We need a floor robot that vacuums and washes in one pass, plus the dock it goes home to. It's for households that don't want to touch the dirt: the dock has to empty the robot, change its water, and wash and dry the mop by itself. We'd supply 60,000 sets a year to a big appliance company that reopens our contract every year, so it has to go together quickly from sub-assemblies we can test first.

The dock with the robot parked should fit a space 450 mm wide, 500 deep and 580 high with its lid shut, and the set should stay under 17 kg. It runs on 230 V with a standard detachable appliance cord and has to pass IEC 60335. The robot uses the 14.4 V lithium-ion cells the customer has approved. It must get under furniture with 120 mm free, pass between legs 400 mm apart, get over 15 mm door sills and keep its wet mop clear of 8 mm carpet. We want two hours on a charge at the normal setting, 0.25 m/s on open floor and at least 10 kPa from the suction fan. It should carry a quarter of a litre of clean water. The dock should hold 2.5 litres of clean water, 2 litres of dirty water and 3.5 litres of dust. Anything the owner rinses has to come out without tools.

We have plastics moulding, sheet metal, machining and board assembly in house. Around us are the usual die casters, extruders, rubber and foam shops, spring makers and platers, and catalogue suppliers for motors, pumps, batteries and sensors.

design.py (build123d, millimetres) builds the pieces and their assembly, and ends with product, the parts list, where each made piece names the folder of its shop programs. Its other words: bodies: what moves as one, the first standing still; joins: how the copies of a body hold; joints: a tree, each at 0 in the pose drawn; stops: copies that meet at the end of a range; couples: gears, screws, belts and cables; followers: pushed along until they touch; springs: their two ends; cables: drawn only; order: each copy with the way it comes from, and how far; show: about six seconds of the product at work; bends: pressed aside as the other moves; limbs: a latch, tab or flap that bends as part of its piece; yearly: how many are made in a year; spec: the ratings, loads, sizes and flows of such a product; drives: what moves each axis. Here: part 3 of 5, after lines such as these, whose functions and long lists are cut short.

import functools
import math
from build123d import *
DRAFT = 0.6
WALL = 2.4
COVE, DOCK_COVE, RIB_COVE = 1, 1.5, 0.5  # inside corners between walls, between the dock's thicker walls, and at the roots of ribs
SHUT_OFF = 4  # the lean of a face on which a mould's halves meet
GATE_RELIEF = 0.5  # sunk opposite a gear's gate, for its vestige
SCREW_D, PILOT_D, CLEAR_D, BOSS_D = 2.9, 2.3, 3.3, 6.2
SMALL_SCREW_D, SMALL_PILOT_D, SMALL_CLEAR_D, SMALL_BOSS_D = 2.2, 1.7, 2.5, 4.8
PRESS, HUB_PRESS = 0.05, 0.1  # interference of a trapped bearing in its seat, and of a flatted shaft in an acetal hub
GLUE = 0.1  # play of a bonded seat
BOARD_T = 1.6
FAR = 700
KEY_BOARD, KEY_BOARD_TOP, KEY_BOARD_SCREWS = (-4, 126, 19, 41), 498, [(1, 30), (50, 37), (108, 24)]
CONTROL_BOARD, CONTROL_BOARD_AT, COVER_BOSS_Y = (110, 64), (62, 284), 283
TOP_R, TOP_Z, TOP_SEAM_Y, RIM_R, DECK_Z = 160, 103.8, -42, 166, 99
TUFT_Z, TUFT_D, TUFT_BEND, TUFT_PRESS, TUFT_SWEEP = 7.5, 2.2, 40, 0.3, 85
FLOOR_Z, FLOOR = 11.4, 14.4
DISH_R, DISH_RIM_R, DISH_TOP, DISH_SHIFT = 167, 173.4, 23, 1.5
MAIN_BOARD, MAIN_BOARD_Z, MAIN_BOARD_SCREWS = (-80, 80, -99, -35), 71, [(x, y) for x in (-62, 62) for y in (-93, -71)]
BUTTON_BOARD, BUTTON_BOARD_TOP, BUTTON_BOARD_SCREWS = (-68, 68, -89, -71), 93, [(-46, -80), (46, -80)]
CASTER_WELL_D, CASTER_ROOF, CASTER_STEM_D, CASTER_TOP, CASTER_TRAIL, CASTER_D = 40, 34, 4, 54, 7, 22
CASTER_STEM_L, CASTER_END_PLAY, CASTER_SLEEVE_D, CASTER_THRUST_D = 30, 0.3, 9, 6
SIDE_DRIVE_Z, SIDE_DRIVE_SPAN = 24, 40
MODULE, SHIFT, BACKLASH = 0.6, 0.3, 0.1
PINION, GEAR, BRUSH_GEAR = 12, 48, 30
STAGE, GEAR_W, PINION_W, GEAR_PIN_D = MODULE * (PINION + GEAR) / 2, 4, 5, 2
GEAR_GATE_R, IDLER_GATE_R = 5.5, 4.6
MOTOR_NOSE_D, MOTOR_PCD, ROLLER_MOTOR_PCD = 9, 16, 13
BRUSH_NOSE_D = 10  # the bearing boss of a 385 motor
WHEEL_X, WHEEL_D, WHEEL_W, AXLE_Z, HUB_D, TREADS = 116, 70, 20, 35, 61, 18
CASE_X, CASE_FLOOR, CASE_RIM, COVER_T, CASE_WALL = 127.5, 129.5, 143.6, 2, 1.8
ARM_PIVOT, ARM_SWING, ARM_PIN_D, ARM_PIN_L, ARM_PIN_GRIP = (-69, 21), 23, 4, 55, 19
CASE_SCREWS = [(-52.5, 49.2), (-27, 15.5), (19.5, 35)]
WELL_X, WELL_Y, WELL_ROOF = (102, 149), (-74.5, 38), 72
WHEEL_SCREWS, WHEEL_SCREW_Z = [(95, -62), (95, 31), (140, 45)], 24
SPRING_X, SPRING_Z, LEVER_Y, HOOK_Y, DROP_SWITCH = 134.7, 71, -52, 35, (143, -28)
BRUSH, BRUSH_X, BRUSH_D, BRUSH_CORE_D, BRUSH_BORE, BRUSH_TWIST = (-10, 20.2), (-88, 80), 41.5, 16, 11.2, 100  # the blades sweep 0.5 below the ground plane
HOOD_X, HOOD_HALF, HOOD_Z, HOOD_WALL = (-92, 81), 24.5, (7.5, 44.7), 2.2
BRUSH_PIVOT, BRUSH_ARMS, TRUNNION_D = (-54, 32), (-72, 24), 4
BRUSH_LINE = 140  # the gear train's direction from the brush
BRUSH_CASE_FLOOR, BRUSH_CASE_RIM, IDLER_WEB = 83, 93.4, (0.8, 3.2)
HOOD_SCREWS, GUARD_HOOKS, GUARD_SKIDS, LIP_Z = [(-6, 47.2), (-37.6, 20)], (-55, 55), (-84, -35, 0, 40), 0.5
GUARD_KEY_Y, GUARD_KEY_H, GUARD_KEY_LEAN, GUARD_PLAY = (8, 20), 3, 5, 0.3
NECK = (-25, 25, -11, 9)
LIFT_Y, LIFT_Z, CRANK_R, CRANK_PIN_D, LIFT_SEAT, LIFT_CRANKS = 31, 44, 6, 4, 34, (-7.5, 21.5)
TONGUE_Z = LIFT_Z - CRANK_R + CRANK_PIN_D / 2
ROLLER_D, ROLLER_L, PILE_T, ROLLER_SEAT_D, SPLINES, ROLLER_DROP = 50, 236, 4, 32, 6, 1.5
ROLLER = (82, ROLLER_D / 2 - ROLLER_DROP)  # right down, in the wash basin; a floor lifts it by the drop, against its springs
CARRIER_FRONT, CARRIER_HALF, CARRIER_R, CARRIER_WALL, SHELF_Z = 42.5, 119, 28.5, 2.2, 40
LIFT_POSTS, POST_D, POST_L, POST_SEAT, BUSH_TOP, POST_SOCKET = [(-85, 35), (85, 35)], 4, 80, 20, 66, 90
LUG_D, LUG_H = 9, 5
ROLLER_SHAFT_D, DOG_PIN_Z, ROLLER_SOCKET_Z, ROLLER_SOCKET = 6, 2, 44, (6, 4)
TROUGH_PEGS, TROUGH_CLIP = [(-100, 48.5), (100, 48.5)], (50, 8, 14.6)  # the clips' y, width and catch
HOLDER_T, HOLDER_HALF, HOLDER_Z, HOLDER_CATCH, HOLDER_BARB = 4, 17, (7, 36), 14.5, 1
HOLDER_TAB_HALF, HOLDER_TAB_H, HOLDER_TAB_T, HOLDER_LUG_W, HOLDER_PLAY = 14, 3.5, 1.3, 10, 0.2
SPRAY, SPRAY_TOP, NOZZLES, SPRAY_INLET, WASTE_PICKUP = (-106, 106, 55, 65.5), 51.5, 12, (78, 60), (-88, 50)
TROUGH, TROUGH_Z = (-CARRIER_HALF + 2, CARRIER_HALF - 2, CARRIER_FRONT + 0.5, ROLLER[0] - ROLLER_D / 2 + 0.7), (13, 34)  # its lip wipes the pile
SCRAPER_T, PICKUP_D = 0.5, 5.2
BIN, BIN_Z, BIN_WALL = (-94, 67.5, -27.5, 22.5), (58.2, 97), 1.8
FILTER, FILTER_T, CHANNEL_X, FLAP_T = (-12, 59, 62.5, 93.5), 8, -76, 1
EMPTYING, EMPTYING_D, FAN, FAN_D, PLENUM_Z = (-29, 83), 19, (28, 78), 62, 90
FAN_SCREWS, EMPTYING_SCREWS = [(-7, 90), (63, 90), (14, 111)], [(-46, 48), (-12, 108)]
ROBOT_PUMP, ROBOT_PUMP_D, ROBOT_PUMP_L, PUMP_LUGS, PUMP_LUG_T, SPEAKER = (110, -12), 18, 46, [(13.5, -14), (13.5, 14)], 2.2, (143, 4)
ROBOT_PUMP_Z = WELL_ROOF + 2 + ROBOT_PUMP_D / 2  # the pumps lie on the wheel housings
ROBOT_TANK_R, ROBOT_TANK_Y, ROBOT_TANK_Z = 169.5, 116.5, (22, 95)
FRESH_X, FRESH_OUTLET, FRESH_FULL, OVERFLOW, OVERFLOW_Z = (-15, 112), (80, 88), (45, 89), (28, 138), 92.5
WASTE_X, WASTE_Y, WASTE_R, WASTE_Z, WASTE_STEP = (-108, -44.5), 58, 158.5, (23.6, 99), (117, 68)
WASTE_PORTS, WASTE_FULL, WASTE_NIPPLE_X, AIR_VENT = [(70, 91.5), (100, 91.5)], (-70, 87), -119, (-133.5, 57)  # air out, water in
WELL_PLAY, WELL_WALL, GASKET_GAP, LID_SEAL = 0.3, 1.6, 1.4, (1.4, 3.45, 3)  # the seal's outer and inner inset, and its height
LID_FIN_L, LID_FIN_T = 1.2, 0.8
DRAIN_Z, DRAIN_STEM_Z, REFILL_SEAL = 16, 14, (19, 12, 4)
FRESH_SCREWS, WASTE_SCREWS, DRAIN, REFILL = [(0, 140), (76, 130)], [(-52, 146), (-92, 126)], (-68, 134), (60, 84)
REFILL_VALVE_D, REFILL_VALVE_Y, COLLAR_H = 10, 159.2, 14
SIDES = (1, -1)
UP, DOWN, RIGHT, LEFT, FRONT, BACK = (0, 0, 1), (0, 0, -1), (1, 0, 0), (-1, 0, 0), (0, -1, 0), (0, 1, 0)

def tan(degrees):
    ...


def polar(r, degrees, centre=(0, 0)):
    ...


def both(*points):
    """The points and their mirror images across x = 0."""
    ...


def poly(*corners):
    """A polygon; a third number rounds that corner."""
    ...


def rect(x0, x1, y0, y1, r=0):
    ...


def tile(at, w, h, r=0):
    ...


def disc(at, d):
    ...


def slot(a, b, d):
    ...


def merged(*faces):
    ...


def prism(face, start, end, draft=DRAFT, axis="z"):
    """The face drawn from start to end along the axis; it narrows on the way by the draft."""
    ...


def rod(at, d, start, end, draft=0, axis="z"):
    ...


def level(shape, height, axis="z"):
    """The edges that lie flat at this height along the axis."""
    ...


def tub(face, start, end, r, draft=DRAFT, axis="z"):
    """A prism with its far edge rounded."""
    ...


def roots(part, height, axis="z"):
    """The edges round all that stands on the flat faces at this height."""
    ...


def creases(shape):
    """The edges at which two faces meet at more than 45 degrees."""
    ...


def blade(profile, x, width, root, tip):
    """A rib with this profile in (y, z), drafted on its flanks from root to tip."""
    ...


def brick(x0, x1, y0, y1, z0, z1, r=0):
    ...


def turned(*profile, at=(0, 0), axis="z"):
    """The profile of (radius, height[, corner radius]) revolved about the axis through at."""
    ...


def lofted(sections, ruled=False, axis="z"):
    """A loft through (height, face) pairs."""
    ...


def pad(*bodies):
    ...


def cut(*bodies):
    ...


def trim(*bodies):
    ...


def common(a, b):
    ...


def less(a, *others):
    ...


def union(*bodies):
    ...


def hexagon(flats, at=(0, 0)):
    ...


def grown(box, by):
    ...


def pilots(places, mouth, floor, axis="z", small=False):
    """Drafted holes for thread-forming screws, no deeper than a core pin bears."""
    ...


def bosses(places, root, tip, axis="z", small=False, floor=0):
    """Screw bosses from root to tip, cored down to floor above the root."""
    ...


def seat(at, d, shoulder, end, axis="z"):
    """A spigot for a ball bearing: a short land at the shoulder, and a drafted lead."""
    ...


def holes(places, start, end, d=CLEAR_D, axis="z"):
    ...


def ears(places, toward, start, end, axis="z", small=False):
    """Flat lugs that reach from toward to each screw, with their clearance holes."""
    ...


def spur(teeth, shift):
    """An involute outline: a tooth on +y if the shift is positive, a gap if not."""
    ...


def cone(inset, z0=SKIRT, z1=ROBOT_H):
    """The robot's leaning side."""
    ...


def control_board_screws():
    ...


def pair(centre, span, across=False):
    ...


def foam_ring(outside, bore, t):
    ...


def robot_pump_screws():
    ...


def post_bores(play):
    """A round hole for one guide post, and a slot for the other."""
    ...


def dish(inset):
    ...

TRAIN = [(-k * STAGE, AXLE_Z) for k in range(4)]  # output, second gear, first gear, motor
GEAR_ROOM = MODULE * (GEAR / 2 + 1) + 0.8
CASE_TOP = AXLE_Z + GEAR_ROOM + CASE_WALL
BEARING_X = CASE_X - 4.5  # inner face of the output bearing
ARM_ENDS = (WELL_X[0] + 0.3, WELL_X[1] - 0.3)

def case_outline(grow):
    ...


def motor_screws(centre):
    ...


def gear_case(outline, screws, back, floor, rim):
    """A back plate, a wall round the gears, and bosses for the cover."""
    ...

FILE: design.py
def gear_cover(outline, screws, rim):
    """A plate with a lip that sets it in the case."""
    pad(prism(outline(CASE_WALL - 0.3), rim, rim + COVER_T, 0, "x"), [rod(p, SMALL_BOSS_D + 0.4, rim, rim + COVER_T, 0, "x") for p in screws])
    pad(prism(outline(-0.1) - outline(-0.7), rim, rim - 0.8, 0, "x"))
    holes(screws, rim, rim + COVER_T, SMALL_CLEAR_D, "x")


def pin_seats(places, fit, mouth, floor):
    """Blind holes for gear pins, each with a cap behind its floor."""
    way = math.copysign(1, floor - mouth)
    pad([rod(p, 3.8, floor - way * 0.8, floor + way * 0.9, 0, "x") for p in places])
    holes(places, mouth, floor, GEAR_PIN_D + fit, "x")


def gate_relief(at, r, face, way):
    """A ring groove, in which the vestige of a gear's gate runs free."""
    cut(prism(disc(at, 2 * r + 3) - disc(at, 2 * r - 3), face, face + way * GATE_RELIEF, 0, "x"))


def handed(piece):
    with BuildPart() as part:
        add(piece)
        mirror(about=Plane.YZ, mode=Mode.REPLACE)
    return part.part

@functools.cache
def make_wheel_arm_right():
    lever = poly((LEVER_Y - 11, AXLE_Z + 9), (LEVER_Y, AXLE_Z + 9), (LEVER_Y, SPRING_Z + 3, 1.5), (LEVER_Y - 6, SPRING_Z + 3, 1.5))
    with BuildPart() as part:
        pad(prism(lever, SPRING_X - 1.7, SPRING_X + 1.7, 1, "x"), prism(slot(ARM_PIVOT, TRAIN[3], 7.6), CASE_X, CASE_X + 3.5, 1, "x"))
        pad(prism(slot(ARM_PIVOT, TRAIN[3], 4.2), CASE_X, CASE_RIM - 0.5, DRAFT, "x"))  # a web between pivot and case takes side knocks
        gear_case(case_outline, CASE_SCREWS, CASE_X, CASE_FLOOR, CASE_RIM)
        pad([rod(ARM_PIVOT, 8, CASE_X, end, 0.8, "x") for end in ARM_ENDS])
        pad(rod(TRAIN[0], 20, CASE_X, BEARING_X, 1, "x"), rod(TRAIN[2], 5.4, CASE_FLOOR, CASE_FLOOR + 4.6, DRAFT, "x"))
        holes([ARM_PIVOT], *WELL_X, ARM_PIN_D, "x")  # drilled after moulding
        cut(rod(TRAIN[0], 16 - PRESS, BEARING_X + 2.2, BEARING_X + 5, 0, "x"), rod(TRAIN[0], 16 - PRESS, BEARING_X + 2.2, BEARING_X, -1, "x"), rod(TRAIN[0], 13.6, 0, CASE_FLOOR, 0, "x"))
        pin_seats(TRAIN[1:3], -0.02, CASE_FLOOR, CASE_X + 0.05)
        cut(rod(TRAIN[2], GEAR_PIN_D - 0.02, CASE_FLOOR, CASE_RIM, -DRAFT, "x"))
        holes([TRAIN[3]], CASE_X, CASE_FLOOR, MOTOR_NOSE_D + 0.1, "x")
        holes(motor_screws(TRAIN[3]), CASE_X, CASE_FLOOR, 2.8, "x")
        holes([(LEVER_Y - 2.8, SPRING_Z)], CASE_FLOOR, CASE_RIM, 2, "x")
    return part.part


def make_wheel_arm_left():
    return handed(make_wheel_arm_right())


@functools.cache
def make_gear_cover_right():
    with BuildPart() as part:
        gear_cover(case_outline, CASE_SCREWS, CASE_RIM)
        pad(rod(TRAIN[1], 5.2, CASE_RIM, CASE_RIM - 4.6, DRAFT, "x"))
        pin_seats(TRAIN[1:3], 0.1, CASE_RIM - 5, CASE_RIM + COVER_T + 0.1)
        holes([TRAIN[0]], 0, FAR, 4.25, "x")
        gate_relief(TRAIN[2], GEAR_GATE_R, CASE_RIM, 1)
    return part.part


def make_gear_cover_left():
    return handed(make_gear_cover_right())


@functools.cache
def make_compound_gear():
    with BuildPart() as part:
        pad(prism(spur(PINION, SHIFT), 0, PINION_W, 0), prism(spur(GEAR, -SHIFT), PINION_W, PINION_W + GEAR_W, 0))
        cut(prism(disc((0, 0), 23) - disc((0, 0), 6.4), PINION_W + GEAR_W, PINION_W + 2.2, 0))
        holes([(0, 0)], 0, PINION_W + GEAR_W, GEAR_PIN_D + 0.2)
    return part.part


def make_output_gear():
    """z = 0 is the shoulder that bears on the ball bearing."""
    face = CASE_FLOOR + 0.4 - BEARING_X - 5
    with BuildPart() as part:
        pad(prism(spur(GEAR, -SHIFT), face, face + 4.4, 0))
        cut(prism(disc((0, 0), 23) - disc((0, 0), 8), face + 4.4, face + 2.4, 0))
        pad(rod((0, 0), 10.4, 0, face), seat((0, 0), 8, 0, -5), prism(hexagon(6.8), -5, -12, 0.7), rod((0, 0), 4, CASE_RIM + COVER_T - BEARING_X - 5, face, -0.7))
        pilots([(0, 0)], -12, face + 2)
    return part.part


@functools.cache
def make_wheel_hub():
    """z = 0 is the wheel's middle; +z points to the gear case."""
    half, nose, r = WHEEL_W / 2, BEARING_X - WHEEL_X, HUB_D / 2
    with BuildPart() as part:
        pad(turned((0, nose - 9.5), (7, nose - 9.5, COVE), (12, -half, COVE + 2), (r - 0.2, -half), (r, half), (r - 2, half), (r - 2.3, -half + 2, COVE), (13, -half + 2, COVE),
                   (8, nose - 7.5, COVE), (5.4, nose - 7.5, COVE), (5.2, nose), (0, nose)))
        web, foot = 2 - half, 0.7 + (nose - 6 + half - 2) * tan(DRAFT)
        section = poly(*both((0.7, nose - 6)), (-foot, web, COVE), (-foot - 2, web), (-foot - 2, web - 1), (foot + 2, web - 1), (foot + 2, web), (foot, web, COVE))
        rib = less(prism(section, 5, r - 1.5, 0, "x"), turned((0, nose - 8.5), (7.5, nose - 8.5), (12.5, -half + 1), (0, -half)))
        pad([rib.rotate(Axis.Z, 60 * k) for k in range(6)])
        cut(prism(hexagon(6.9), nose, nose - 7.2, 0.7))
        holes([(0, 0)], -half, nose)
    return part.part


def make_tyre():
    half, r = WHEEL_W / 2, WHEEL_D / 2
    with BuildPart() as part:
        pad(turned((HUB_D / 2 - 0.2, -half), (r - 0.6, -half), (r, -2), (r, 2), (r - 0.6, half), (HUB_D / 2, half)))
        groove = poly((r - 2, -1.6), (r + 1, -2.4), (r + 1, 2.4), (r - 2, 1.6))
        cut([prism(groove, 0, s * half, -1).rotate(Axis.Z, 360 / TREADS * (k + s / 4)) for k in range(TREADS) for s in SIDES])
    return part.part


def wheel_well(grow):
    (x0, x1), (y0, y1) = WELL_X, WELL_Y
    low = tub(rect(*grown((x0 - 0.3, x1 + 0.3, y0, y1), grow), 2 + grow), FLOOR - (not grow), CASE_TOP + grow, COVE + grow / 2)
    high = tub(rect(*grown((x0 + 0.5, CASE_X, -36, y1 - 0.8), grow), 2 + grow), CASE_TOP - 2, WELL_ROOF + grow, COVE + grow / 2)
    return union(low, high)


def lever_stop():
    """Where the slot in the housing's roof ends: the lever meets it with the wheel right down."""
    return ARM_PIVOT[0] + (LEVER_Y - ARM_PIVOT[0]) / math.cos(math.radians(ARM_SWING)) + (CASE_TOP + 2 - ARM_PIVOT[1]) * tan(ARM_SWING)


@functools.cache
def make_wheel_housing_right():
    roof = CASE_TOP + 2
    with BuildPart() as part:
        pad(common(wheel_well(2), dish(FLOOR - FLOOR_Z + 0.1).fuse(rod((0, DISH_SHIFT), 2 * DISH_RIM_R, 25, 100)).solid()))
        ears(WHEEL_SCREWS, lambda p: (max(p[0], WELL_X[0]), min(p[1], WELL_Y[1])), WHEEL_SCREW_Z, WHEEL_SCREW_Z + 2.4)
        cut(wheel_well(0))
        pad(prism(rect(SPRING_X - 1.5, SPRING_X + 1.5, HOOK_Y, WELL_Y[1] + 1.4), CASE_TOP + 0.2, SPRING_Z + 4, DRAFT))  # the spring's hook goes round this post
        pad(blade(poly((HOOK_Y - 13, roof), (HOOK_Y + 1, roof), (HOOK_Y + 1, SPRING_Z - 4.2)), SPRING_X, 2, roof, SPRING_Z))
        bosses([DROP_SWITCH], roof, roof + 8)
        bosses(robot_pump_screws(), WELL_ROOF + 2, ROBOT_PUMP_Z - PUMP_LUG_T / 2)
        cut(brick(SPRING_X - 2.4, SPRING_X + 2.4, LEVER_Y - 10.5, lever_stop(), CASE_TOP - 1, roof), rod((109, -56), 7, CASE_TOP - 1, roof))
        cut(rod(ARM_PIVOT, ARM_PIN_D + 0.25, 0, FAR, 0, "x"), prism(slot((HOOK_Y + 4, SPRING_Z), (HOOK_Y + 6, SPRING_Z), 2), SPRING_X - 3, SPRING_X + 3, 0, "x"))
    return part.part


def make_wheel_housing_left():
    return handed(make_wheel_housing_right())


# ================================================================ main brush module
BRUSH_STEPS = [0, MODULE * BRUSH_GEAR, MODULE * (BRUSH_GEAR + PINION) / 2, STAGE]
BRUSH_TRAIN = [polar(sum(BRUSH_STEPS[:k + 1]), BRUSH_LINE, BRUSH) for k in range(4)]  # output, idler, compound gear, motor
BRUSH_CASE_SCREWS = [polar(13.2, BRUSH_LINE - 100, BRUSH), polar(18.2, BRUSH_LINE + 100, BRUSH_TRAIN[2]), polar(13.9, BRUSH_LINE - 75, BRUSH_TRAIN[3])]


def brush_outline(grow):
    return merged(slot(BRUSH_TRAIN[0], BRUSH_TRAIN[2], 2 * (10.8 + grow)), disc(BRUSH_TRAIN[2], 2 * (GEAR_ROOM + grow)), slot(BRUSH_TRAIN[2], BRUSH_TRAIN[3], 2 * (11.5 + grow)))


def hood_profile(inset):
    front, back, (low, top) = BRUSH[0] - HOOD_HALF + inset, BRUSH[0] + HOOD_HALF - inset, HOOD_Z
    return poly((front, low - inset), (back, low - inset), (back - 0.5, top - inset, 3 - inset), (front + 0.5, top - inset, 20 - inset))


def hood_body(inset):
    ends = poly((HOOD_X[0] + inset, 0), (HOOD_X[1] + inset, 0), (HOOD_X[1] + inset, 60), (HOOD_X[0] + inset + 0.7, 60))
    return common(prism(hood_profile(inset), -FAR, FAR, 0, "x"), prism(ends, -60, 60, 0, "y"))


def make_brush_housing():
    (low, top), back = HOOD_Z, BRUSH[0] + HOOD_HALF
    y, z = BRUSH_PIVOT
    with BuildPart() as part:
        pad(hood_body(0), prism(rect(*NECK, 3), top - 1, top + 4, DRAFT))
        pad([prism(tile((x, BRUSH[0]), 12, 2 * HOOD_HALF + 1.6), low, 20, DRAFT) for x in GUARD_HOOKS])  # ledges for the guard's hooks
        front = BRUSH[0] - HOOD_HALF
        arm = poly((front + 2, low), (front, low), (front - 4, z - 4), (y - 4, z - 4), (y - 3.9, z + 4), (BRUSH[0], z + 4))
        pad([blade(arm, x, 3.8, low, z + 4) for x in BRUSH_ARMS])
        pad([rod(BRUSH_PIVOT, TRUNNION_D, x, x + s * 8.5, 0, "x") for x, s in zip(BRUSH_ARMS, (-1, 1))])
        tongue = poly((back - 3, low), (back, low), (back + 1.5, TONGUE_Z), (LIFT_Y + 8, TONGUE_Z), (LIFT_Y + 7.9, TONGUE_Z + 3), (back - 3, TONGUE_Z + 3))
        pad(blade(tongue, LIFT_CRANKS[1] - 7.5, 8.6, low, TONGUE_Z + 3))  # the lift crank bears under this
        pad([prism(rect(HOOD_X[1] - 9, HOOD_X[1], p[0] - 3, p[0] + 3.4), p[1] - 3, p[1] + 3, DRAFT) for p in HOOD_SCREWS])
        cut(hood_body(HOOD_WALL), prism(rect(*grown(NECK, -1.8), 1.5), top - 4, top + 4, DRAFT))
        holes(HOOD_SCREWS, HOOD_X[1] - 9, HOOD_X[1], PILOT_D, "x")
        cut(prism(rect(HOOD_X[0] - 1, HOOD_X[0] + 4, BRUSH[0] - 6.1, BRUSH[0] + 6.1), BRUSH[1] + 6.1, 0, -DRAFT))  # takes the brush's bearing cap
    return part.part


def make_brush_guard():
    low = HOOD_Z[0]
    with BuildPart() as part:
        pad(prism(rect(HOOD_X[0] - 1, HOOD_X[1], BRUSH[0] - HOOD_HALF - 2.6, BRUSH[0] + HOOD_HALF + 2.6, 2), low - 2, low, 0))
        cut(prism(rect(BRUSH_X[0], BRUSH_X[1] - 2.5, BRUSH[0] - 17.5, BRUSH[0] + 17.5, 2), low - 2, low, 0))
        for s in SIDES:
            face = HOOD_HALF + 0.9
            hook = poly(*[(BRUSH[0] + s * y, z) for y, z in ((face + 0.15, low), (face + 1.7, low), (face + 1.3, 23), (face + 0.3, 23), (face - 0.7, 20.8), (face - 0.7, 20.05), (face, 20.05))])
            pad([blade(hook, x, 8, low, 23) for x in GUARD_HOOKS])
            cut([brick(x - 4, x + 4, BRUSH[0] + s * (face + 0.15), BRUSH[0] + s * (face - 2), low - 2, low) for x in GUARD_HOOKS])
        pad(prism(rect(HOOD_X[0], HOOD_X[0] + 2.2, BRUSH[0] - 5.8, BRUSH[0] + 5.8), low, BRUSH[1] - 6, DRAFT))  # holds the bearing cap up
        keys = [rect(HOOD_X[0] + HOOD_WALL + GUARD_PLAY, BRUSH_X[0], *[BRUSH[0] + s * y for y in GUARD_KEY_Y]) for s in SIDES]
        pad([prism(key, low, low + GUARD_KEY_H, GUARD_KEY_LEAN) for key in keys])  # inside the housing's end wall, they keep that post under the cap
        front = BRUSH[0] - HOOD_HALF - 2.6
        nose = poly((front + 2, low - 2), (front, low - 2), (front - 5.4, FLOOR_Z), (front - 4, FLOOR_Z), (front + 2, low))
        pad([blade(nose, x, 2.4, low - 2, FLOOR_Z) for x in GUARD_SKIDS])  # they ride up on thresholds
    return part.part


def lip_profile():
    y, top = BRUSH[0] + 18, HOOD_Z[0] - 2
    return [(y, top), (y - 4.4, LIP_Z), (y - 3.2, LIP_Z), (y + 0.6, top - 1), (y + 8.5, top - 1), (y + 8.5, top)]


def make_floor_lip():
    """A rubber ramp behind the brush: it shuts the mouth's rear gap, and turns grit up into the hood."""
    with BuildPart() as part:
        with BuildSketch(Plane.YZ.offset(BRUSH_X[0])):
            Polygon(*lip_profile(), align=None)
        extrude(amount=BRUSH_X[1] - BRUSH_X[0], dir=RIGHT)
    return part.part


def make_brush_bearing_cap():
    x = HOOD_X[0] + HOOD_WALL + 0.6
    with BuildPart() as part:
        pad(prism(tile(BRUSH, 12, 12, 1), x, HOOD_X[0] - 1, 0, "x"), rod(BRUSH, BRUSH_CORE_D, x, x + 1, 0, "x"), rod(BRUSH, BRUSH_BORE - 0.3, x + 1, x + 9, 0.75, "x"))
        cut(rod(BRUSH, 7, HOOD_X[0] - 1, x + 7, 1, "x"))
    return part.part


@functools.cache
def make_brush_core():
    """Along z, from the idle end to the driven end."""
    half, r, bore = (BRUSH_X[1] - BRUSH_X[0]) / 2, BRUSH_CORE_D / 2, BRUSH_BORE / 2
    with BuildPart() as part:
        pad(turned((0, -1.2), (bore - 0.8, -1.2), (bore - 0.12, -half + 9), (bore, -half), (r, -half), (r + 0.8, 0), (r, half - 0.8), (r - 0.8, half), (bore, half), (bore - 0.12, half - 9), (bore - 0.8, 1.2), (0, 1.2)))
        cut(prism(hexagon(BRUSH_BORE + 0.1), half, half - 6, 0.7))
    return part.part


def make_brush_blades():
    half = (BRUSH_X[1] - BRUSH_X[0]) / 2 - 4
    fin = Solid.extrude_linear_with_rotation(Location((0, 0, -half)) * rect(9.4, BRUSH_D / 2 - 0.05, -0.8, 0.8), (0, 0, -half), (0, 0, 2 * half), BRUSH_TWIST)
    with BuildPart() as part:
        pad(rod((0, 0), 20.4, -half - 1, half + 1))
        pad([fin.rotate(Axis.Z, 90 * k) for k in range(4)])
        cut(turned((0, -half - 4), (BRUSH_CORE_D / 2, -half - 4), (BRUSH_CORE_D / 2 + 0.8, 0), (BRUSH_CORE_D / 2, half + 4), (0, half + 4)))
    return part.part


def make_brush_gear_case():
    back, floor = HOOD_X[1], BRUSH_CASE_FLOOR
    with BuildPart() as part:
        pad(prism(hood_profile(0), back, floor, 0, "x"), [rod(p, 8, back, floor, 0, "x") for p in HOOD_SCREWS])
        gear_case(brush_outline, BRUSH_CASE_SCREWS, back, floor, BRUSH_CASE_RIM)
        holes([BRUSH], back, floor, 13.25, "x")
        pad(rod(BRUSH_TRAIN[1], 5, back, back - 3.9, DRAFT, "x"))
        pin_seats([BRUSH_TRAIN[1]], -0.06, floor, back - 3)
        pin_seats([BRUSH_TRAIN[2]], -0.02, floor, back + 0.1)
        holes([BRUSH_TRAIN[3]], back, floor, BRUSH_NOSE_D + 0.1, "x")
        holes(motor_screws(BRUSH_TRAIN[3]), back, floor, 2.8, "x")
        holes(HOOD_SCREWS, back, floor, axis="x")
        gate_relief(BRUSH_TRAIN[1], IDLER_GATE_R, floor, -1)
    return part.part


def make_brush_gear_cover():
    with BuildPart() as part:
        gear_cover(brush_outline, BRUSH_CASE_SCREWS, BRUSH_CASE_RIM)
        pad(rod(BRUSH, 10, BRUSH_CASE_RIM, BRUSH_CASE_RIM - 4.8, DRAFT, "x"), rod(BRUSH, 6.75, BRUSH_CASE_RIM - 4.8, BRUSH_CASE_RIM - 9.5, 0, "x"))
        pad(rod(BRUSH_TRAIN[2], 5.2, BRUSH_CASE_RIM, BRUSH_CASE_RIM - 0.6, DRAFT, "x"))  # thrust face of the first gear
        cut(rod(BRUSH, 3.6, BRUSH_CASE_RIM + COVER_T, BRUSH_CASE_RIM - 8, 1, "x"))
        pin_seats([BRUSH_TRAIN[2]], 0.1, BRUSH_CASE_RIM - 1, BRUSH_CASE_RIM + COVER_T - 0.15)
    return part.part


def make_idler():
    with BuildPart() as part:
        pad(prism(spur(BRUSH_GEAR, -SHIFT), 0, 4.9, 0))
        cut([prism(disc((0, 0), 12.5) - disc((0, 0), 6), face, web, 0) for face, web in zip((0, 4.9), IDLER_WEB)])
        holes([(0, 0)], 0, 5, GEAR_PIN_D + 0.2)
    return part.part


def make_brush_gear():
    with BuildPart() as part:
        pad(prism(spur(BRUSH_GEAR, SHIFT), 0, 5, 0), rod((0, 0), 13, 0, -2.5), prism(hexagon(BRUSH_BORE), -2.5, -3.8, 0))
        pad(prism(hexagon(BRUSH_BORE), -3.8, -7.5, 8))  # tapered, so that the brush tilts out
        holes([(0, 0)], -10, 5, 7)
    return part.part


BOOT_TOP = BIN_Z[0] - 1.8  # its lip still presses on the well with the brush right down


def make_duct_boot():
    """Seals the brush housing's neck to the bin's well, and rolls up as the housing rises."""
    top = HOOD_Z[1]
    rows = [(top, 0, 0.55), (top + 4, 0, 0.55), (BOOT_TOP, 4.5, 0.05)]  # height, flare, stretch over the neck
    with BuildPart() as part:
        pad(lofted([(z, rect(*grown(NECK, g + 0.8), 3.8 + g)) for z, g, _ in rows], True))
        cut(lofted([(z, rect(*grown(NECK, g - stretch), 3 + g - stretch)) for z, g, stretch in rows], True))
    return part.part


def make_lift_crank():
    """On the gearmotor's flatted shaft; the pin hangs toward +x."""
    with BuildPart() as part:
        pad(prism(slot((0, 0), (CRANK_R - 1.2, 0), 7), 0, 3, 0), rod((0, 0), 7, 0, -3), rod((CRANK_R, 0), CRANK_PIN_D, 3, 10.5))
        cut(prism(disc((0, 0), 3 - HUB_PRESS).intersect(rect(-2, 1, -2, 2)).face(), -3, 3, 0))
    return part.part


# ================================================================ mop roller module
CORE_D = ROLLER_D - 2 * PILE_T


def carrier_profile():
    """Shelf, arch and rear skirt, as the end walls have them."""
    y, z = ROLLER
    return merged(disc(ROLLER, 2 * CARRIER_R).intersect(rect(0, FAR, z, FAR)).face(), poly((CARRIER_FRONT, FLOOR_Z), (y + CARRIER_R + 0.2, FLOOR_Z), (y + CARRIER_R, z), (y, z), (y, SHELF_Z + CARRIER_WALL), (CARRIER_FRONT, SHELF_Z + CARRIER_WALL)))


def nozzles():
    return [((k - (NOZZLES - 1) / 2) * 18, SPRAY[3] - 3.6) for k in range(NOZZLES)]


def holder_window():
    """The opening in each end wall, with a notch for each barb of the holder."""
    half, ledge, notch = HOLDER_HALF + 0.2, HOLDER_CATCH - 0.15, HOLDER_HALF + HOLDER_BARB + 0.5
    right = [(half + 1, 0), (half + 1, FLOOR_Z), (half, FLOOR_Z + 1), (half, ledge), (notch, ledge), (notch, ledge + 5), (half, ledge + 5), (half, HOLDER_Z[1])]
    return poly(*[(ROLLER[0] + y, z) for y, z in right], *[(ROLLER[0] - y, z) for y, z in right[::-1]])


def make_roller_carrier():
    y, z = ROLLER
    inner, shelf_top, end, clamp = CARRIER_R - CARRIER_WALL, SHELF_Z + CARRIER_WALL, CARRIER_HALF + HOLDER_T, TROUGH_Z[1] + SCRAPER_T
    room = merged(disc(ROLLER, 2 * inner).intersect(rect(0, FAR, z, FAR)).face(), poly((0, 0), (y + inner + 0.4, 0), (y + inner, z), (y, z), (y, SHELF_Z), (0, SHELF_Z)))
    with BuildPart() as part:
        pad(prism(carrier_profile(), -end, end, 0, "x"))
        pad(less(prism(rect(*SPRAY, 2), SHELF_Z, SPRAY_TOP, DRAFT), prism(rect(*grown(SPRAY, -1.8), 1), SPRAY_TOP, SHELF_Z - 1, DRAFT)))  # spray channel
        leaning = prism(poly(*both((end - 2.1, FLOOR_Z - 1)), *both((end - 2.7, 60))[::-1]), 0, FAR, 0, "y")
        cut(common(prism(room, -FAR, FAR, 0, "x"), leaning))
        cut([prism(holder_window(), s * CARRIER_HALF, s * FAR, 0, "x") for s in SIDES])
        cut([prism(tile((TROUGH_CLIP[0], TROUGH_CLIP[2] + 2.2), TROUGH_CLIP[1] + 0.8, 4.7), s * CARRIER_HALF, s * FAR, 0, "x") for s in SIDES])  # ledges for the trough's clips
        cut([prism(tile(p, 1.4, 1), z, SPRAY_TOP, 0) for p in nozzles()])
        pad(brick(LIFT_CRANKS[0] + 3.5, LIFT_CRANKS[0] + 11.5, LIFT_Y - 8, CARRIER_FRONT + 4, TONGUE_Z, TONGUE_Z + 3))  # the lift crank bears under this
        for (x, post), bore in zip(LIFT_POSTS, post_bores(0.25)):  # two lugs far apart on a spine, so that the floor's push can't cock the guide
            spine = post + LUG_D / 2
            pad([blade(poly((spine, SHELF_Z), (CARRIER_FRONT + 0.2, SHELF_Z), (spine + 2.2, h), (spine, h)), x, LUG_D, SHELF_Z, h) for h in (POST_SEAT, BUSH_TOP)])
            pad(blade(poly((spine + 1, shelf_top - 1), (SPRAY[2] + 1, shelf_top - 1), (SPRAY[2] + 1, SPRAY_TOP - 1), (spine + 1, BUSH_TOP - 1)), x - math.copysign(2, x), 2.2, shelf_top - 1, BUSH_TOP))
            for face, way in ((POST_SEAT, 1), (BUSH_TOP, -1)):
                pad(prism(merged(disc((x, post), LUG_D), rect(x - 3.5, x + 3.5, post, spine + 1)), face + way * LUG_H, face, DRAFT))
                cut(prism(bore, face, face + way * LUG_H, 0))
        cut(prism(tile((y, ROLLER_SOCKET_Z), *ROLLER_SOCKET), -end, -CARRIER_HALF, 0, "x"))
        # ribs back the scraper; the trough clips in under it, and two pegs keep both in place
        pad([prism(rect(25 * k - 0.7, 25 * k + 0.7, TROUGH[2], TROUGH[3]), SHELF_Z, clamp, DRAFT) for k in range(-4, 5)])
        pad([rod(p, CLEAR_D - 0.3, SHELF_Z, TROUGH_Z[1] - 1.5, DRAFT) for p in TROUGH_PEGS])
        holes([WASTE_PICKUP], SHELF_Z, shelf_top, PICKUP_D)
    return part.part


def make_spray_bar_cover():
    with BuildPart() as part:
        pad(prism(rect(*SPRAY, 2), SPRAY_TOP, SPRAY_TOP + 1.6, 0), prism(rect(*grown(SPRAY, -1.9), 1), SPRAY_TOP, SPRAY_TOP - 0.8, 0))
        pad(rod(SPRAY_INLET, 4, SPRAY_TOP, SPRAY_TOP + 7, DRAFT))
        holes([SPRAY_INLET], SPRAY_TOP - 1, SPRAY_TOP + 7, 2)
    return part.part


def holder(side):
    """An end plate that clicks up into the carrier; squeezing its two arms lets the roller down."""
    y, (tip, top), x = ROLLER[0], HOLDER_Z, side * CARRIER_HALF
    arm = [(0, top), (0, HOLDER_CATCH + 4), (HOLDER_BARB, HOLDER_CATCH + 0.8), (HOLDER_BARB, HOLDER_CATCH), (0, HOLDER_CATCH), (0, tip, 0.6), (-2, tip, 0.6), (-2, top - 6, 1)]
    clip = poly(*[(y + HOLDER_HALF + c[0], *c[1:]) for c in arm], *[(y - HOLDER_HALF - c[0], *c[1:]) for c in arm[::-1]])
    pad(prism(merged(clip, disc(ROLLER, 23)), x, x + side * HOLDER_T, 0, "x"))
    pad(prism(rect(y - HOLDER_TAB_HALF, y + HOLDER_TAB_HALF, top, top + HOLDER_TAB_H), x, x + side * HOLDER_TAB_T, 0, "x"))  # bears on the inside of the end wall


def lug_gap():
    """The gap in the idle holder's tab, through which the mould reaches its lug."""
    y, top = ROLLER[0], HOLDER_Z[1]
    face = rect(y - HOLDER_LUG_W / 2, y + HOLDER_LUG_W / 2, top, top + HOLDER_TAB_H)
    return common(prism(face, CARRIER_HALF + HOLDER_T + HOLDER_PLAY + HOLDER_TAB_T, CARRIER_HALF, -SHUT_OFF, "x"), brick(0, FAR, 0, FAR, top, FAR))


def make_roller_holder():
    """Its tab and a lug straddle the carrier's end wall, and keep the barbs on their ledges."""
    x, top = CARRIER_HALF, HOLDER_Z[1]
    inner, outer = HOLDER_PLAY, HOLDER_PLAY + HOLDER_TAB_T
    lug = [(0, -HOLDER_TAB_H), (outer, -2), (outer, HOLDER_TAB_H), (inner + 0.6, HOLDER_TAB_H), (inner, 2), (inner, 0), (0, 0)]
    with BuildPart() as part:
        holder(1)
        cut(lug_gap())
        pad(prism(poly(*[(x + HOLDER_T + dx, top + dz) for dx, dz in lug]), ROLLER[0] - HOLDER_LUG_W / 2, ROLLER[0] + HOLDER_LUG_W / 2, 0, "y"))
        pad(rod(ROLLER, 23, x, x - 2, 0, "x"), seat(ROLLER, 20 + PRESS, x - 2, x - 9, "x"))
        cut(rod(ROLLER, 15.6, x + HOLDER_T, x - 7, 1, "x"))
    return part.part


def make_motor_holder():
    with BuildPart() as part:
        holder(-1)
        holes(pair(ROLLER, ROLLER_MOTOR_PCD), -FAR, 0, 2.8, "x")
        holes(pair(ROLLER, ROLLER_MOTOR_PCD), -FAR, -CARRIER_HALF - WALL, 5.5, "x")
        holes([ROLLER], -FAR, 0, 5, "x")
    return part.part


def core_bore():
    """The corners of the core's splined bore; it slips off both bearings for washing."""
    outer, tip = CORE_D / 2 - 2, ROLLER_SEAT_D / 2 + 0.08
    turns = [(tip / math.cos(math.radians(3.5)), -3.5), (tip / math.cos(math.radians(3.5)), 3.5), *[(outer, a) for a in (3.5, 14, 24.7, 35.3, 46, 56.5)]]
    return [polar(r, a + 360 / SPLINES * k) for k in range(SPLINES) for r, a in turns]


def make_roller_core():
    with BuildPart() as part:
        with BuildSketch():
            Circle(CORE_D / 2)
            Polygon(*core_bore(), align=None, mode=Mode.SUBTRACT)
        extrude(amount=ROLLER_L / 2, both=True)
    return part.part


def make_roller_pile():
    with BuildPart() as part:
        with BuildSketch():
            Circle(ROLLER_D / 2)
            Circle(CORE_D / 2, mode=Mode.SUBTRACT)
        extrude(amount=ROLLER_L / 2, both=True)
    return part.part


def make_drive_dog():
    with BuildPart() as part:
        pad(turned((0, 0), (ROLLER_SEAT_D / 2 - 0.2, 0), (ROLLER_SEAT_D / 2 - 0.4, 8), (ROLLER_SEAT_D / 2 - 2.4, 8), (ROLLER_SEAT_D / 2 - 2.6, 2.4), (5.2, 2.4), (5, 8), (0, 8)))
        pad(prism(tile((0, 0), 22, 5.6, 2), 2, DOG_PIN_Z + 3, DRAFT))
        lug = poly(polar(14.5, -2), polar(18.4, 0), polar(18.4, 7), polar(14.5, 9))
        pad([prism(lug, 0, 8, DRAFT).rotate(Axis.Z, 60 * k + a) for k in range(SPLINES) for a in (6, 47)])
        holes([(0, 0)], 0, 8, ROLLER_SHAFT_D - HUB_PRESS)
        cut(prism(tile((0, 0), 18.4, GEAR_PIN_D + 0.05), 0, DOG_PIN_Z + GEAR_PIN_D / 2, 0))  # the shaft's cross pin drives in this slot
    return part.part


def make_trough():
    low, top = TROUGH_Z
    with BuildPart() as part:
        pad(prism(rect(*TROUGH, 2.5), top, low, 1))
        cut(prism(rect(*grown(TROUGH, -1.5), 1), top, low + 1.8, 1), brick(-FAR, FAR, TROUGH[3] - 3, FAR, ROLLER[1] + 2, top))
        pad([rod(p, 8.8, top, low + 1, -DRAFT) for p in TROUGH_PEGS])
        cut([rod(p, 6, top - 2, low, -DRAFT) for p in TROUGH_PEGS])
        holes(TROUGH_PEGS, top - 2, top)
        # a clip at each end: its barb stands on a ledge in the carrier's end wall until its tip is pressed inward
        (y, width, catch), tip, face = TROUGH_CLIP, HOLDER_Z[0], TROUGH[1] + 3.2
        clip = [(-4, top), (-0.2, top), (0, catch + 3.6), (1.5, catch + 0.8), (1.5, catch), (0, catch), (-0.2, tip), (-1.3, tip), (-1.6, top - 2, 0.6), (-4, top - 2)]
        arm = blade(poly(*[(face + c[0], *c[1:]) for c in clip]), 0, width, top, tip)
        pad([arm.rotate(Axis.Z, -90 * s).moved(Pos(0, y, 0)) for s in SIDES])
    return part.part


def make_strainer():
    """A slotted false floor, shut at both ends; the pick-up hose passes through it. It comes down with the trough, and lifts out of it."""
    low, middle, half = TROUGH_Z[0] + 1.8, (TROUGH[2] + TROUGH[3]) / 2, 94.6
    with BuildPart() as part:
        pad(prism(rect(-half, half, middle - 5.35, middle + 5.35), low + 3, low + 4.4, 0))
        cut([prism(tile((-80 + 5 * k, middle), 1, 7), low + 3, low + 5, 0) for k in range(35) if k != 16])
        holes([WASTE_PICKUP], low + 3, low + 5, PICKUP_D)
        pad([prism(tile((s * (half - 0.7), middle), 1.4, 10.7), low + 3, low, 0) for s in SIDES], prism(tile((0, middle), 1.4, 4), low + 3, low, 0))
        pad(prism(tile((0, middle), 1.6, 7), low + 4.4, low + 8, DRAFT))
    return part.part


SCRAPER = (*TROUGH[:3], TROUGH[3] + 3.4)
SCRAPER_HOLES = [(p, CLEAR_D) for p in TROUGH_PEGS] + [(WASTE_PICKUP, PICKUP_D)]


def make_scraper():
    """A blade that lies on the trough; its rear edge stands 1.5 in the pile. All its edges are brushed round after stamping."""
    with BuildPart() as part:
        with BuildSketch():
            add(rect(*SCRAPER, 2))
            for at, d in SCRAPER_HOLES:
                with Locations(at):
                    Circle(d / 2, mode=Mode.SUBTRACT)
        extrude(amount=SCRAPER_T)
    return part.part


# ================================================================ air and water
def baffle_plan():
    """The wall of the emptying channel, which runs from the bin's far end, round the inlet, to the port."""
    x, y = EMPTYING[0] + 12, NECK[3] - 5
    bend = (rect(*grown(NECK, 6.4), 6.4) - rect(*grown(NECK, 4.2), 4.2)).intersect(rect(-FAR, x, y, FAR)).face()
    return merged(bend, rect(CHANNEL_X, NECK[0] - 5, y, y + 2.2), rect(x - 2.2, x, NECK[3] + 5, BIN[3] - 1.2))


def make_dust_bin():
    low, top = BIN_Z
    with BuildPart() as part:
        pad(tub(rect(*BIN, 5), top, low, COVE + BIN_WALL))
        cut(tub(rect(*grown(BIN, -BIN_WALL), 5 - BIN_WALL), top, low + BIN_WALL, COVE))
        pad(prism(rect(*grown(NECK, 4.6), 4.6), low + BIN_WALL, low + COLLAR_H, DRAFT))  # the inlet stands above the dust
        fillet(roots(part, low + BIN_WALL), COVE)
        pad(prism(baffle_plan(), low + BIN_WALL, top - LID_SEAL[2] - 0.4, DRAFT))
        fillet([e for e in level(creases(part.part), low + BIN_WALL) if e.length > 40], COVE)
        cut(prism(rect(*grown(NECK, 3), 3), low, low + COLLAR_H, DRAFT))
        cut([prism(f, BIN[3] - 3, BIN[3] + 1, 0, "y") for f in (rect(*FILTER, 2), disc(EMPTYING, 15))])
        stop = BIN[3] - 0.4 - FILTER_T - 0.4
        pad(prism(rect(FILTER[1] - 1.6, FILTER[1], stop - 4, stop), FILTER[3], low + 1, -DRAFT))  # the filter's frame stops on this rib and on the inlet's collar
    return part.part


def bin_plan(grow):
    return rect(*grown(BIN, grow), 5 + grow)


def plug_lid(part, plan, top, grips):
    """A lid that its seal holds in the mouth, and that pulls off by two finger hollows."""
    pad(prism(plan(0), top, top + BIN_WALL, 0), [tub(tile(p, 22, 22, 6), top, top - 8, COVE + BIN_WALL, 3) for p in grips])
    fillet(roots(part, top), COVE)
    pad(prism(plan(0.05 - LID_SEAL[1]) - plan(-LID_SEAL[1] - 1.2), top, top - LID_SEAL[2], 0))
    cut([tub(tile(p, 18.6, 18.6, 4.5), top + BIN_WALL, top - 6.2, COVE, 3) for p in grips])


def lid_seal(plan):
    """A sleeve of 60 Shore A with a fin, which bends over in the mouth."""
    outer, inner, height = LID_SEAL
    with BuildPart() as part:
        pad(prism(plan(-outer - LID_FIN_L) - plan(-inner), 0, height, 0))
        pad(prism(plan(-outer) - plan(-inner), (height - LID_FIN_T) / 2, (height + LID_FIN_T) / 2, 0))
    return part.part


def make_bin_lid():
    top, y = BIN_Z[1], NECK[3] - 5
    with BuildPart() as part:
        plug_lid(part, bin_plan, top, [(x, -9.5) for x in (-3, 24)])  # in line with the gasket's drag, so the bin lifts out level
        pad(prism(baffle_plan().intersect(rect(-FAR, FAR, -FAR, BIN[3] - 4)).face(), top, top - LID_SEAL[2], 0))
        pad(prism(rect(CHANNEL_X - 2, CHANNEL_X + 1, y, y + 2.2), top, top - LID_SEAL[2], 0))
        pad(prism(rect(CHANNEL_X - 2.2, CHANNEL_X - 0.2, y, BIN[3] - 4), top, BIN_Z[0] + COLLAR_H, DRAFT))  # the emptying air must dive under this, along the floor
    return part.part


def make_bin_seal():
    return lid_seal(bin_plan)

def make_inlet_flap():
    """It lies on the inlet and keeps the dust in; the air lifts it."""
    (x0, x1, y0, y1), seat = grown(NECK, 4), BIN_Z[0] + COLLAR_H
    with BuildPart() as part:
        pad(prism(rect(x0, x1 + 0.55 + FLAP_T, y0, y1, 4), seat, seat + FLAP_T, 0), brick(x1 + 0.55, x1 + 0.55 + FLAP_T, y0 + 5, y1 - 5, seat - 6, seat))
    return part.part


def make_filter_frame():
    back = BIN[3] - 0.4
    pane = (FILTER[1] - FILTER[0] - 1.6) / 4
    with BuildPart() as part:
        pad(prism(rect(*grown(FILTER, 0.04), 2), back, back - 3, 0, "y"), prism(rect(*FILTER, 2), back - 3, back - FILTER_T, DRAFT, "y"))
        cut(prism(rect(*grown(FILTER, -1.6), 0.4), back - FILTER_T, back - 1.4, DRAFT, "y"))
        cut([prism(tile((FILTER[0] + 0.8 + pane * (k + 0.5), sum(FILTER[2:]) / 2), pane - 2.4, FILTER[3] - FILTER[2] - 5), back - 2, back, 0, "y") for k in range(4)])
    return part.part


MOUTH_Y, MOUTH = BIN[3] + 1.4, (FILTER[0] - 3, FILTER[1] + 3, FILTER[2] - 3)
GASKET = (EMPTYING[0] - 16, MOUTH[1] + 1, MOUTH[2] - 0.5, DECK_Z)


def make_bin_gasket():
    """Two lips of 30 Shore A seal the ducts to the bin, and bend over as it slides in; its tongue is the flap that the dock's suction opens."""
    sheet, flap, flap_d, lip, root, taper, press = 0.8, 1.3, 18.6, 2.2, 0.8, 10, 0.3
    outlines = [(rect(*grown(FILTER, 1.4 + root), 3.4 + root), rect(*grown(FILTER, 1.4), 3.4)), (disc(EMPTYING, 23 + 2 * root), disc(EMPTYING, 23))]
    with BuildPart() as part:
        pad(prism(rect(*GASKET, 1), 0, sheet, 0), rod(EMPTYING, flap_d, sheet, flap))
        pad([less(prism(outer, sheet, lip, taper), prism(inner, sheet, lip, -taper)) for outer, inner in outlines])
        split(bisect_by=Plane((0, BIN_Z[1], MOUTH_Y - BIN[3] + press), z_dir=(0, tan(DRAFT), 1)), keep=Keep.BOTTOM)  # the lips follow the lean of the bin's wall
        hinge_strip = tile((EMPTYING[0], EMPTYING[1] + 10), 9, 10)
        cut(prism(rect(*grown(FILTER, -0.5), 2), 0, lip, 0), prism((disc(EMPTYING, 21.4) - disc(EMPTYING, flap_d) - hinge_strip).face(), 0, lip, 0))
    return part.part


def plenum(inset):
    x0, x1 = MOUTH[0] + inset, MOUTH[1] - inset
    plan = poly((x0, 0), (x1, 0), (x1, 58, 16 - inset), (FAN[0] + 22 - inset, FAN[1] + 24 - inset, 16 - inset), (FAN[0] - 22 + inset, FAN[1] + 24 - inset, 16 - inset), (x0, 58, 16 - inset))
    floor = poly((MOUTH_Y - inset, MOUTH[2] + inset), (MOUTH_Y + 5 - inset / 2, MOUTH[2] + inset, 4 - inset), (MOUTH_Y + 21 - inset / 2, PLENUM_Z + inset, COVE + inset),
                 (150, PLENUM_Z + inset), (150, 110), (MOUTH_Y - inset, 110))
    body = common(prism(plan, DECK_Z + inset, 50, DRAFT), prism(floor, -FAR, FAR, 0, "x"))
    return body.fillet(COVE + 1.8 - inset, creases(body) - level(body, DECK_Z + inset) - level(body, MOUTH_Y - inset, "y"))


def make_fan_duct():
    """A tray that the upper shell's deck closes."""
    with BuildPart() as part:
        pad(plenum(0))
        ears(FAN_SCREWS, lambda p: FAN, PLENUM_Z, PLENUM_Z + 1.8)
        cut(plenum(1.8))
        holes([FAN], PLENUM_Z, PLENUM_Z + 2, 26)
    return part.part


def make_emptying_duct():
    with BuildPart() as part:
        pad(rod(EMPTYING, 25.6, MOUTH_Y, 180, DRAFT, "y"))
        for (x, y), s in zip(EMPTYING_SCREWS, (-1, 1)):
            pad(prism(slot((x, y), (EMPTYING[0] + 5 * s, y), 7), 90, 87.8, 0), prism(tile((EMPTYING[0] + 9 * s, y), 8, 7.4), EMPTYING[1], 88, DRAFT))
        cut(rod(EMPTYING, 22, MOUTH_Y, 180, DRAFT, "y"))
        trim(cone(WALL + 0.1))
        holes(EMPTYING_SCREWS, 85, 90)
    return part.part


def fresh_plan(inset):
    face = disc((0, 0), 2 * (ROBOT_TANK_R - inset)).intersect(rect(FRESH_X[0] + inset, FRESH_X[1] - inset, ROBOT_TANK_Y + inset, FAR)).face()
    return face.fillet_2d(4.5 - inset, face.vertices())


def make_fresh_tank():
    """The standpipe vents it, and leads an overfill out under the robot, into the dock's tray."""
    low, top = ROBOT_TANK_Z
    with BuildPart() as part:
        pad(tub(fresh_plan(0), top, low, COVE + BIN_WALL))
        cut(tub(fresh_plan(BIN_WALL), top, low + BIN_WALL, COVE))
        bosses(FRESH_SCREWS, low, FLOOR)
        pad(rod(OVERFLOW, 9.8, OVERFLOW_Z, low + 1, -DRAFT), rod(OVERFLOW, 11.4, low, FLOOR_Z + 0.4, DRAFT))
        cut(rod(OVERFLOW, 6.6, OVERFLOW_Z, FLOOR_Z, -DRAFT))
        holes([REFILL], 150, 170, REFILL_VALVE_D + GLUE, "y")
        holes([FRESH_OUTLET], ROBOT_TANK_Y - 1, ROBOT_TANK_Y + 3, 5 + GLUE, "y")
    return part.part


def make_fresh_tank_lid():
    top = ROBOT_TANK_Z[1]
    with BuildPart() as part:
        pad(prism(fresh_plan(0), top, top + BIN_WALL, 0), prism(fresh_plan(BIN_WALL + 0.1) - fresh_plan(3.1), top, top - 1.5, 0))
    return part.part


def waste_plan(grow, well=False):
    """The well is wider on the side of the port gaskets."""
    left = WASTE_X[0] - grow - well * (GASKET_GAP - WELL_PLAY)
    face = disc((0, 0), 2 * (WASTE_R + grow)).intersect(rect(left, WASTE_X[1] + grow, WASTE_Y - grow, FAR)).face()
    return face.fillet_2d(5.5 + grow, face.vertices())


def waste_body(grow, low, well=False):
    """Deep behind the mop roller, and shallow over it."""
    r = COVE + BIN_WALL + grow
    deep = disc((0, 0), 2 * (WASTE_R + grow)).intersect(rect(-FAR, WASTE_X[1] + grow, WASTE_STEP[0] - grow, FAR)).face()
    return union(tub(waste_plan(grow, well), WASTE_Z[1], WASTE_STEP[1] - grow, r), tub(deep.fillet_2d(5.5 + grow, deep.vertices()), WASTE_Z[1], low, r))


def make_waste_tank():
    """It lifts out for rinsing. The air pump lowers the pressure in it, which draws the trough empty; a baffle parts the air's port from the water's."""
    low, between = WASTE_Z[0], (WASTE_PORTS[0][0] + WASTE_PORTS[1][0]) / 2
    with BuildPart() as part:
        pad(waste_body(0, low), rod(DRAIN, 13.8, low + BIN_WALL, DRAIN_Z, DRAFT))
        cut(waste_body(-BIN_WALL, low + BIN_WALL))
        pad(prism(rect(WASTE_X[0] + 1, WASTE_X[0] + 16, between - 0.8, between + 0.8), WASTE_STEP[1] + 1, WASTE_Z[1] - LID_SEAL[2] - 0.4, DRAFT))
        holes(WASTE_PORTS, WASTE_X[0] - 1, WASTE_X[0] + 3, 4, "x")
        holes([DRAIN], FLOOR, 30, 10 + GLUE)
    return part.part


def make_waste_tank_lid():
    with BuildPart() as part:
        plug_lid(part, waste_plan, WASTE_Z[1], [(-72, y) for y in (84, 111)])
    return part.part


def make_waste_tank_seal():
    return lid_seal(waste_plan)


def make_tank_well():
    """It stays on the chassis with the hoses and the level sensor; what is spilt in it runs out round the drain valve."""
    low, wall_x = WASTE_Z[0] - WELL_WALL, WASTE_X[0] - GASKET_GAP
    with BuildPart() as part:
        pad(waste_body(WELL_PLAY + WELL_WALL, low, True), rod(DRAIN, 17.8, low + 4, DRAIN_Z + 1, DRAFT))
        bosses(WASTE_SCREWS, low + 3, FLOOR, floor=3)
        cut(waste_body(WELL_PLAY, WASTE_Z[0], True), brick(-FAR, FAR, -FAR, FAR, DECK_Z - 0.2, FAR))
        pad([rod(p, 5, wall_x - 1, WASTE_NIPPLE_X, DRAFT, "x") for p in WASTE_PORTS])
        cut(rod(DRAIN, 14.4, DRAIN_Z, WASTE_Z[0] + 4, -DRAFT))
        holes(WASTE_PORTS, WASTE_NIPPLE_X, wall_x + 1, 3, "x")
    return part.part


def make_refill_seal():
    """Closed-cell foam round the refill valve, squeezed by a third between tank and shell."""
    return foam_ring(*REFILL_SEAL)


# ================================================================ boards
def board(size, places, d):
    with BuildPart() as part:
        with BuildSketch():
            RectangleRounded(*size, 3)
            with Locations(places):
                Circle(d / 2, mode=Mode.SUBTRACT)
        extrude(amount=BOARD_T)
    return part.part


def middle(box):
    return ((box[0] + box[1]) / 2, (box[2] + box[3]) / 2)


def extent(box):
    return (box[1] - box[0], box[3] - box[2])


def seen_from(centre, places):
    return [(x - centre[0], y - centre[1]) for x, y in places]


# The boards' sockets: x and y on the board, and their turn.
MAIN_SOCKETS = {
    **{f"{hand} {name}": (side * 75.5, y, side * 90) for hand, side in (("right", 1), ("left", -1))
       for name, y in (("bumper switch", -24), ("side brush", -12.5), ("drop switch", 8.5), ("wheel", 21))},
    "wall sensor": (-75.5, -1, -90), "speaker": (75.5, -1, 90), "fan": (33, 27, 180),
    **{name: (x, 27.5, 180) for name, x in (("rear left cliff", -65), ("waste pump", -56), ("fresh pump", -48), ("docking receiver", -39), ("mop roller", -27),
                                            ("roller lift", -13), ("brush lift", 1), ("main brush", 15), ("charge", 50), ("rear right cliff", 63))},
    **{name: (x, -27, 0) for name, x in (("battery", -49), ("front left cliff", -35), ("carpet sensor", -25), ("lidar", -14), ("camera", 14), ("buttons", 29), ("front right cliff", 43))},
    **{name: (x, 7, 180) for name, x in (("waste level", -10), ("roller home", 0), ("brush home", 10), ("fresh level", 20))},
}
CONTROL_SOCKETS = {
    **{name: (-40 + 10 * k, 27.5, 180) for k, name in enumerate(("wash pump", "refill pump", "valve", "waste pump", "light strip"))},
    "keys": (18, 27.5, 180), "heater thermistor": (36, 27.5, 180),
    "bag sensor": (-50.5, 14, -90), "fresh sensor": (-50.5, 3, -90), "tray sensor": (-50.5, -8, -90), "waste sensor": (50.5, 14, 90),
    **{name: (x, -27, 0) for name, x in (("dryer fan", -40), ("beacon", -29), ("contacts", -14), ("supply", 5), ("relays", 26))},
}
BUTTON_SOCKET, KEY_SOCKET_AT = (18, -4, 0), (61, -3, 90)


def make_main_board():
    return board(extent(MAIN_BOARD), seen_from(middle(MAIN_BOARD), MAIN_BOARD_SCREWS), 3.2)


def make_button_board():
    return board(extent(BUTTON_BOARD), seen_from(middle(BUTTON_BOARD), BUTTON_BOARD_SCREWS), 2.5)


def make_key_board():
    return board(extent(KEY_BOARD), seen_from(middle(KEY_BOARD), KEY_BOARD_SCREWS), 2.5)


def make_control_board():
    return board(CONTROL_BOARD, seen_from(CONTROL_BOARD_AT, control_board_screws()), 3.2)


# ================================================================ standard parts
def revolved(*profile):
    with BuildPart() as part:
        pad(turned(*profile))
    return part.part


def make_tapping_screw(d, length):
    head, high = 1.9 * d, 0.83 * d
    return revolved((0, -length), (0.1 * d, -length), (d / 2, 0.8 * d - length), (d / 2, 0), (head / 2, 0), (head / 2, 0.58 * high), (0.62 * d, high), (0, high))


def make_motor_screw():
    return revolved((0, -6), (0.95, -6), (1.25, -5.7), (1.25, 0), (2.5, 0), (2.5, 0.94), (1.45, 2.1), (0, 2.1))


def make_ring(bore, outside, height):
    """A washer, a bearing's ring, or a coil spring at its fitted length."""
    return revolved((bore / 2, 0), (outside / 2, 0), (outside / 2, height), (bore / 2, height))


def make_pin(d, length):
    return revolved((0, 0), (0.4 * d, 0), (d / 2, d / 10), (d / 2, length - d / 10), (0.4 * d, length), (0, length))


def make_grooved_pin(d, length, start, end):
    """Its three raised grooves between start and end are drawn as a plain band"""
    with BuildPart() as part:
        pad(make_pin(d, length), rod((0, 0), 1.01 * d, start, end))
    return part.part


def make_caster_stem():
    """A clevis pin to ISO 2341. It turns in the chassis's sleeve, and its head keeps the caster in."""
    with BuildPart() as part:
        pad(rod((0, 0), CASTER_STEM_D, 0, -CASTER_STEM_L), rod((0, 0), 6, 0, 1))
        chamfer([e for end in (0, -1) for e in part.faces().sort_by(Axis.Z)[end].edges()], 0.5)
    return part.part


def make_magnet():
    return revolved((0, 0), (2.85, 0), (3, 0.2), (3, 2.8), (2.85, 3), (0, 3))


def make_foot():
    return revolved((0, -3), (5.05, -3), (6, 0), (0, 0))


WHEEL_SPRING_L, ROLLER_SPRING_L = HOOK_Y - LEVER_Y, POST_SOCKET - BUSH_TOP
WHEEL_SPRING_D, WHEEL_SPRING_WIRE = 8, 0.9


def make_wheel_spring():
    return make_ring(WHEEL_SPRING_D - 2 * WHEEL_SPRING_WIRE, WHEEL_SPRING_D, WHEEL_SPRING_L)


def make_roller_spring():
    return make_ring(6, 7, ROLLER_SPRING_L)


EXHAUST_FOAM = (22, 20, 10)


def make_exhaust_foam():
    with BuildPart() as part:
        with BuildSketch():
            RectangleRounded(*EXHAUST_FOAM[:2], 2)
        extrude(amount=EXHAUST_FOAM[2])
    return part.part


# ================================================================ bought units
def make_motor(d, length, nose, encoder=0):
    """A brushed motor's can; its front face is z = 0."""
    with BuildPart() as part:
        pad(turned((0, -length), (d / 2, -length, 1), (d / 2, 0, 1), (nose / 2, 0), (nose / 2, 1.5), (0, 1.5)))
        if encoder:
            pad(rod((0, 0), 14, -length, -length - encoder), rod((0, 0), d - 4, -length - 1, -length - 2.2))
        holes([(0, 0)], 3 - length, 2, 2.06)
        holes(pair((0, 0), MOTOR_PCD), -5, 0, 2.5)
    return part.part


def make_rotor(length, reach):
    """The motor's shaft, with the brass pinion that it comes with."""
    with BuildPart() as part:
        pad(rod((0, 0), 2, 3.1 - length, reach), prism(spur(PINION, SHIFT), reach - 4.5, reach, 0), rod((0, 0), 3.5, 1.6, 2.2))
    return part.part


def make_side_gearmotor():
    with BuildPart() as part:
        pad(turned((0, 16), (15, 16, 1), (15, 30, 1), (12, 30), (12, 56, 1), (0, 56)))
        ears(pair((0, 0), SIDE_DRIVE_SPAN), lambda p: (p[0] / 2, 0), SIDE_DRIVE_Z, SIDE_DRIVE_Z + 2.4)
        cut(rod((0, 0), 6.1, TUFT_Z, TUFT_Z + 19), rod((0, 0), 9, TUFT_Z + 15.9, TUFT_Z + 19))
    return part.part


def make_side_shaft():
    with BuildPart() as part:
        pad(prism(hexagon(4.95), 1.5, 6, 0), rod((0, 0), 6, 6, 16), rod((0, 0), 8.8, 16, 18.9))
        holes([(0, 0)], 1.5, 8, SMALL_PILOT_D)
    return part.part


def make_lift_gearmotor():
    """Its shaft points to +x, at the height z = 0."""
    foot = LIFT_SEAT - LIFT_Z
    with BuildPart() as part:
        pad(prism(tile((0, 0), 12, 10, 1), -3.3, -13, 0, "x"), common(rod((0, 0), 12, -13, -31, 0, "x"), brick(-40, 0, -6, 6, -5, 5)), prism(tile((0, 0), 13, 11, 1), -31, -36, 0, "x"))
        pad(brick(-24, -12, -5, 5, foot, -3))
        ears(pair((-18, 0), 16.4, True), lambda p: (-18, 0), foot, foot + 1.6, small=True)
        cut(rod((0, 0), 3.06, -12, 0, 0, "x"), rod((0, 0), 5, -12, -9.9, 0, "x"))
    return part.part


def make_lift_shaft():
    with BuildPart() as part:
        pad(rod((0, 0), 3, -10, 3), rod((0, 0), 4.8, -11.9, -10))
        cut(brick(1, 2, -2, 2, -3, 3))
    return part.part


ROLLER_MOTOR_L = 72


def make_roller_gearmotor():
    """Its rear spigot is ground to k5 for the 6804 bearing."""
    with BuildPart() as part:
        pad(turned((0, 0), (10.003, 0), (10.003, 9), (11.5, 9), (11.5, 10), (12.5, 10), (12.5, ROLLER_MOTOR_L, 0.5), (0, ROLLER_MOTOR_L)))
        holes(pair((0, 0), ROLLER_MOTOR_PCD, True), 0, 5, 2.5)
        cut(rod((0, 0), ROLLER_SHAFT_D + 0.06, ROLLER_MOTOR_L - 12, ROLLER_MOTOR_L), rod((0, 0), 9, ROLLER_MOTOR_L - 12, ROLLER_MOTOR_L - 9.9))
    return part.part
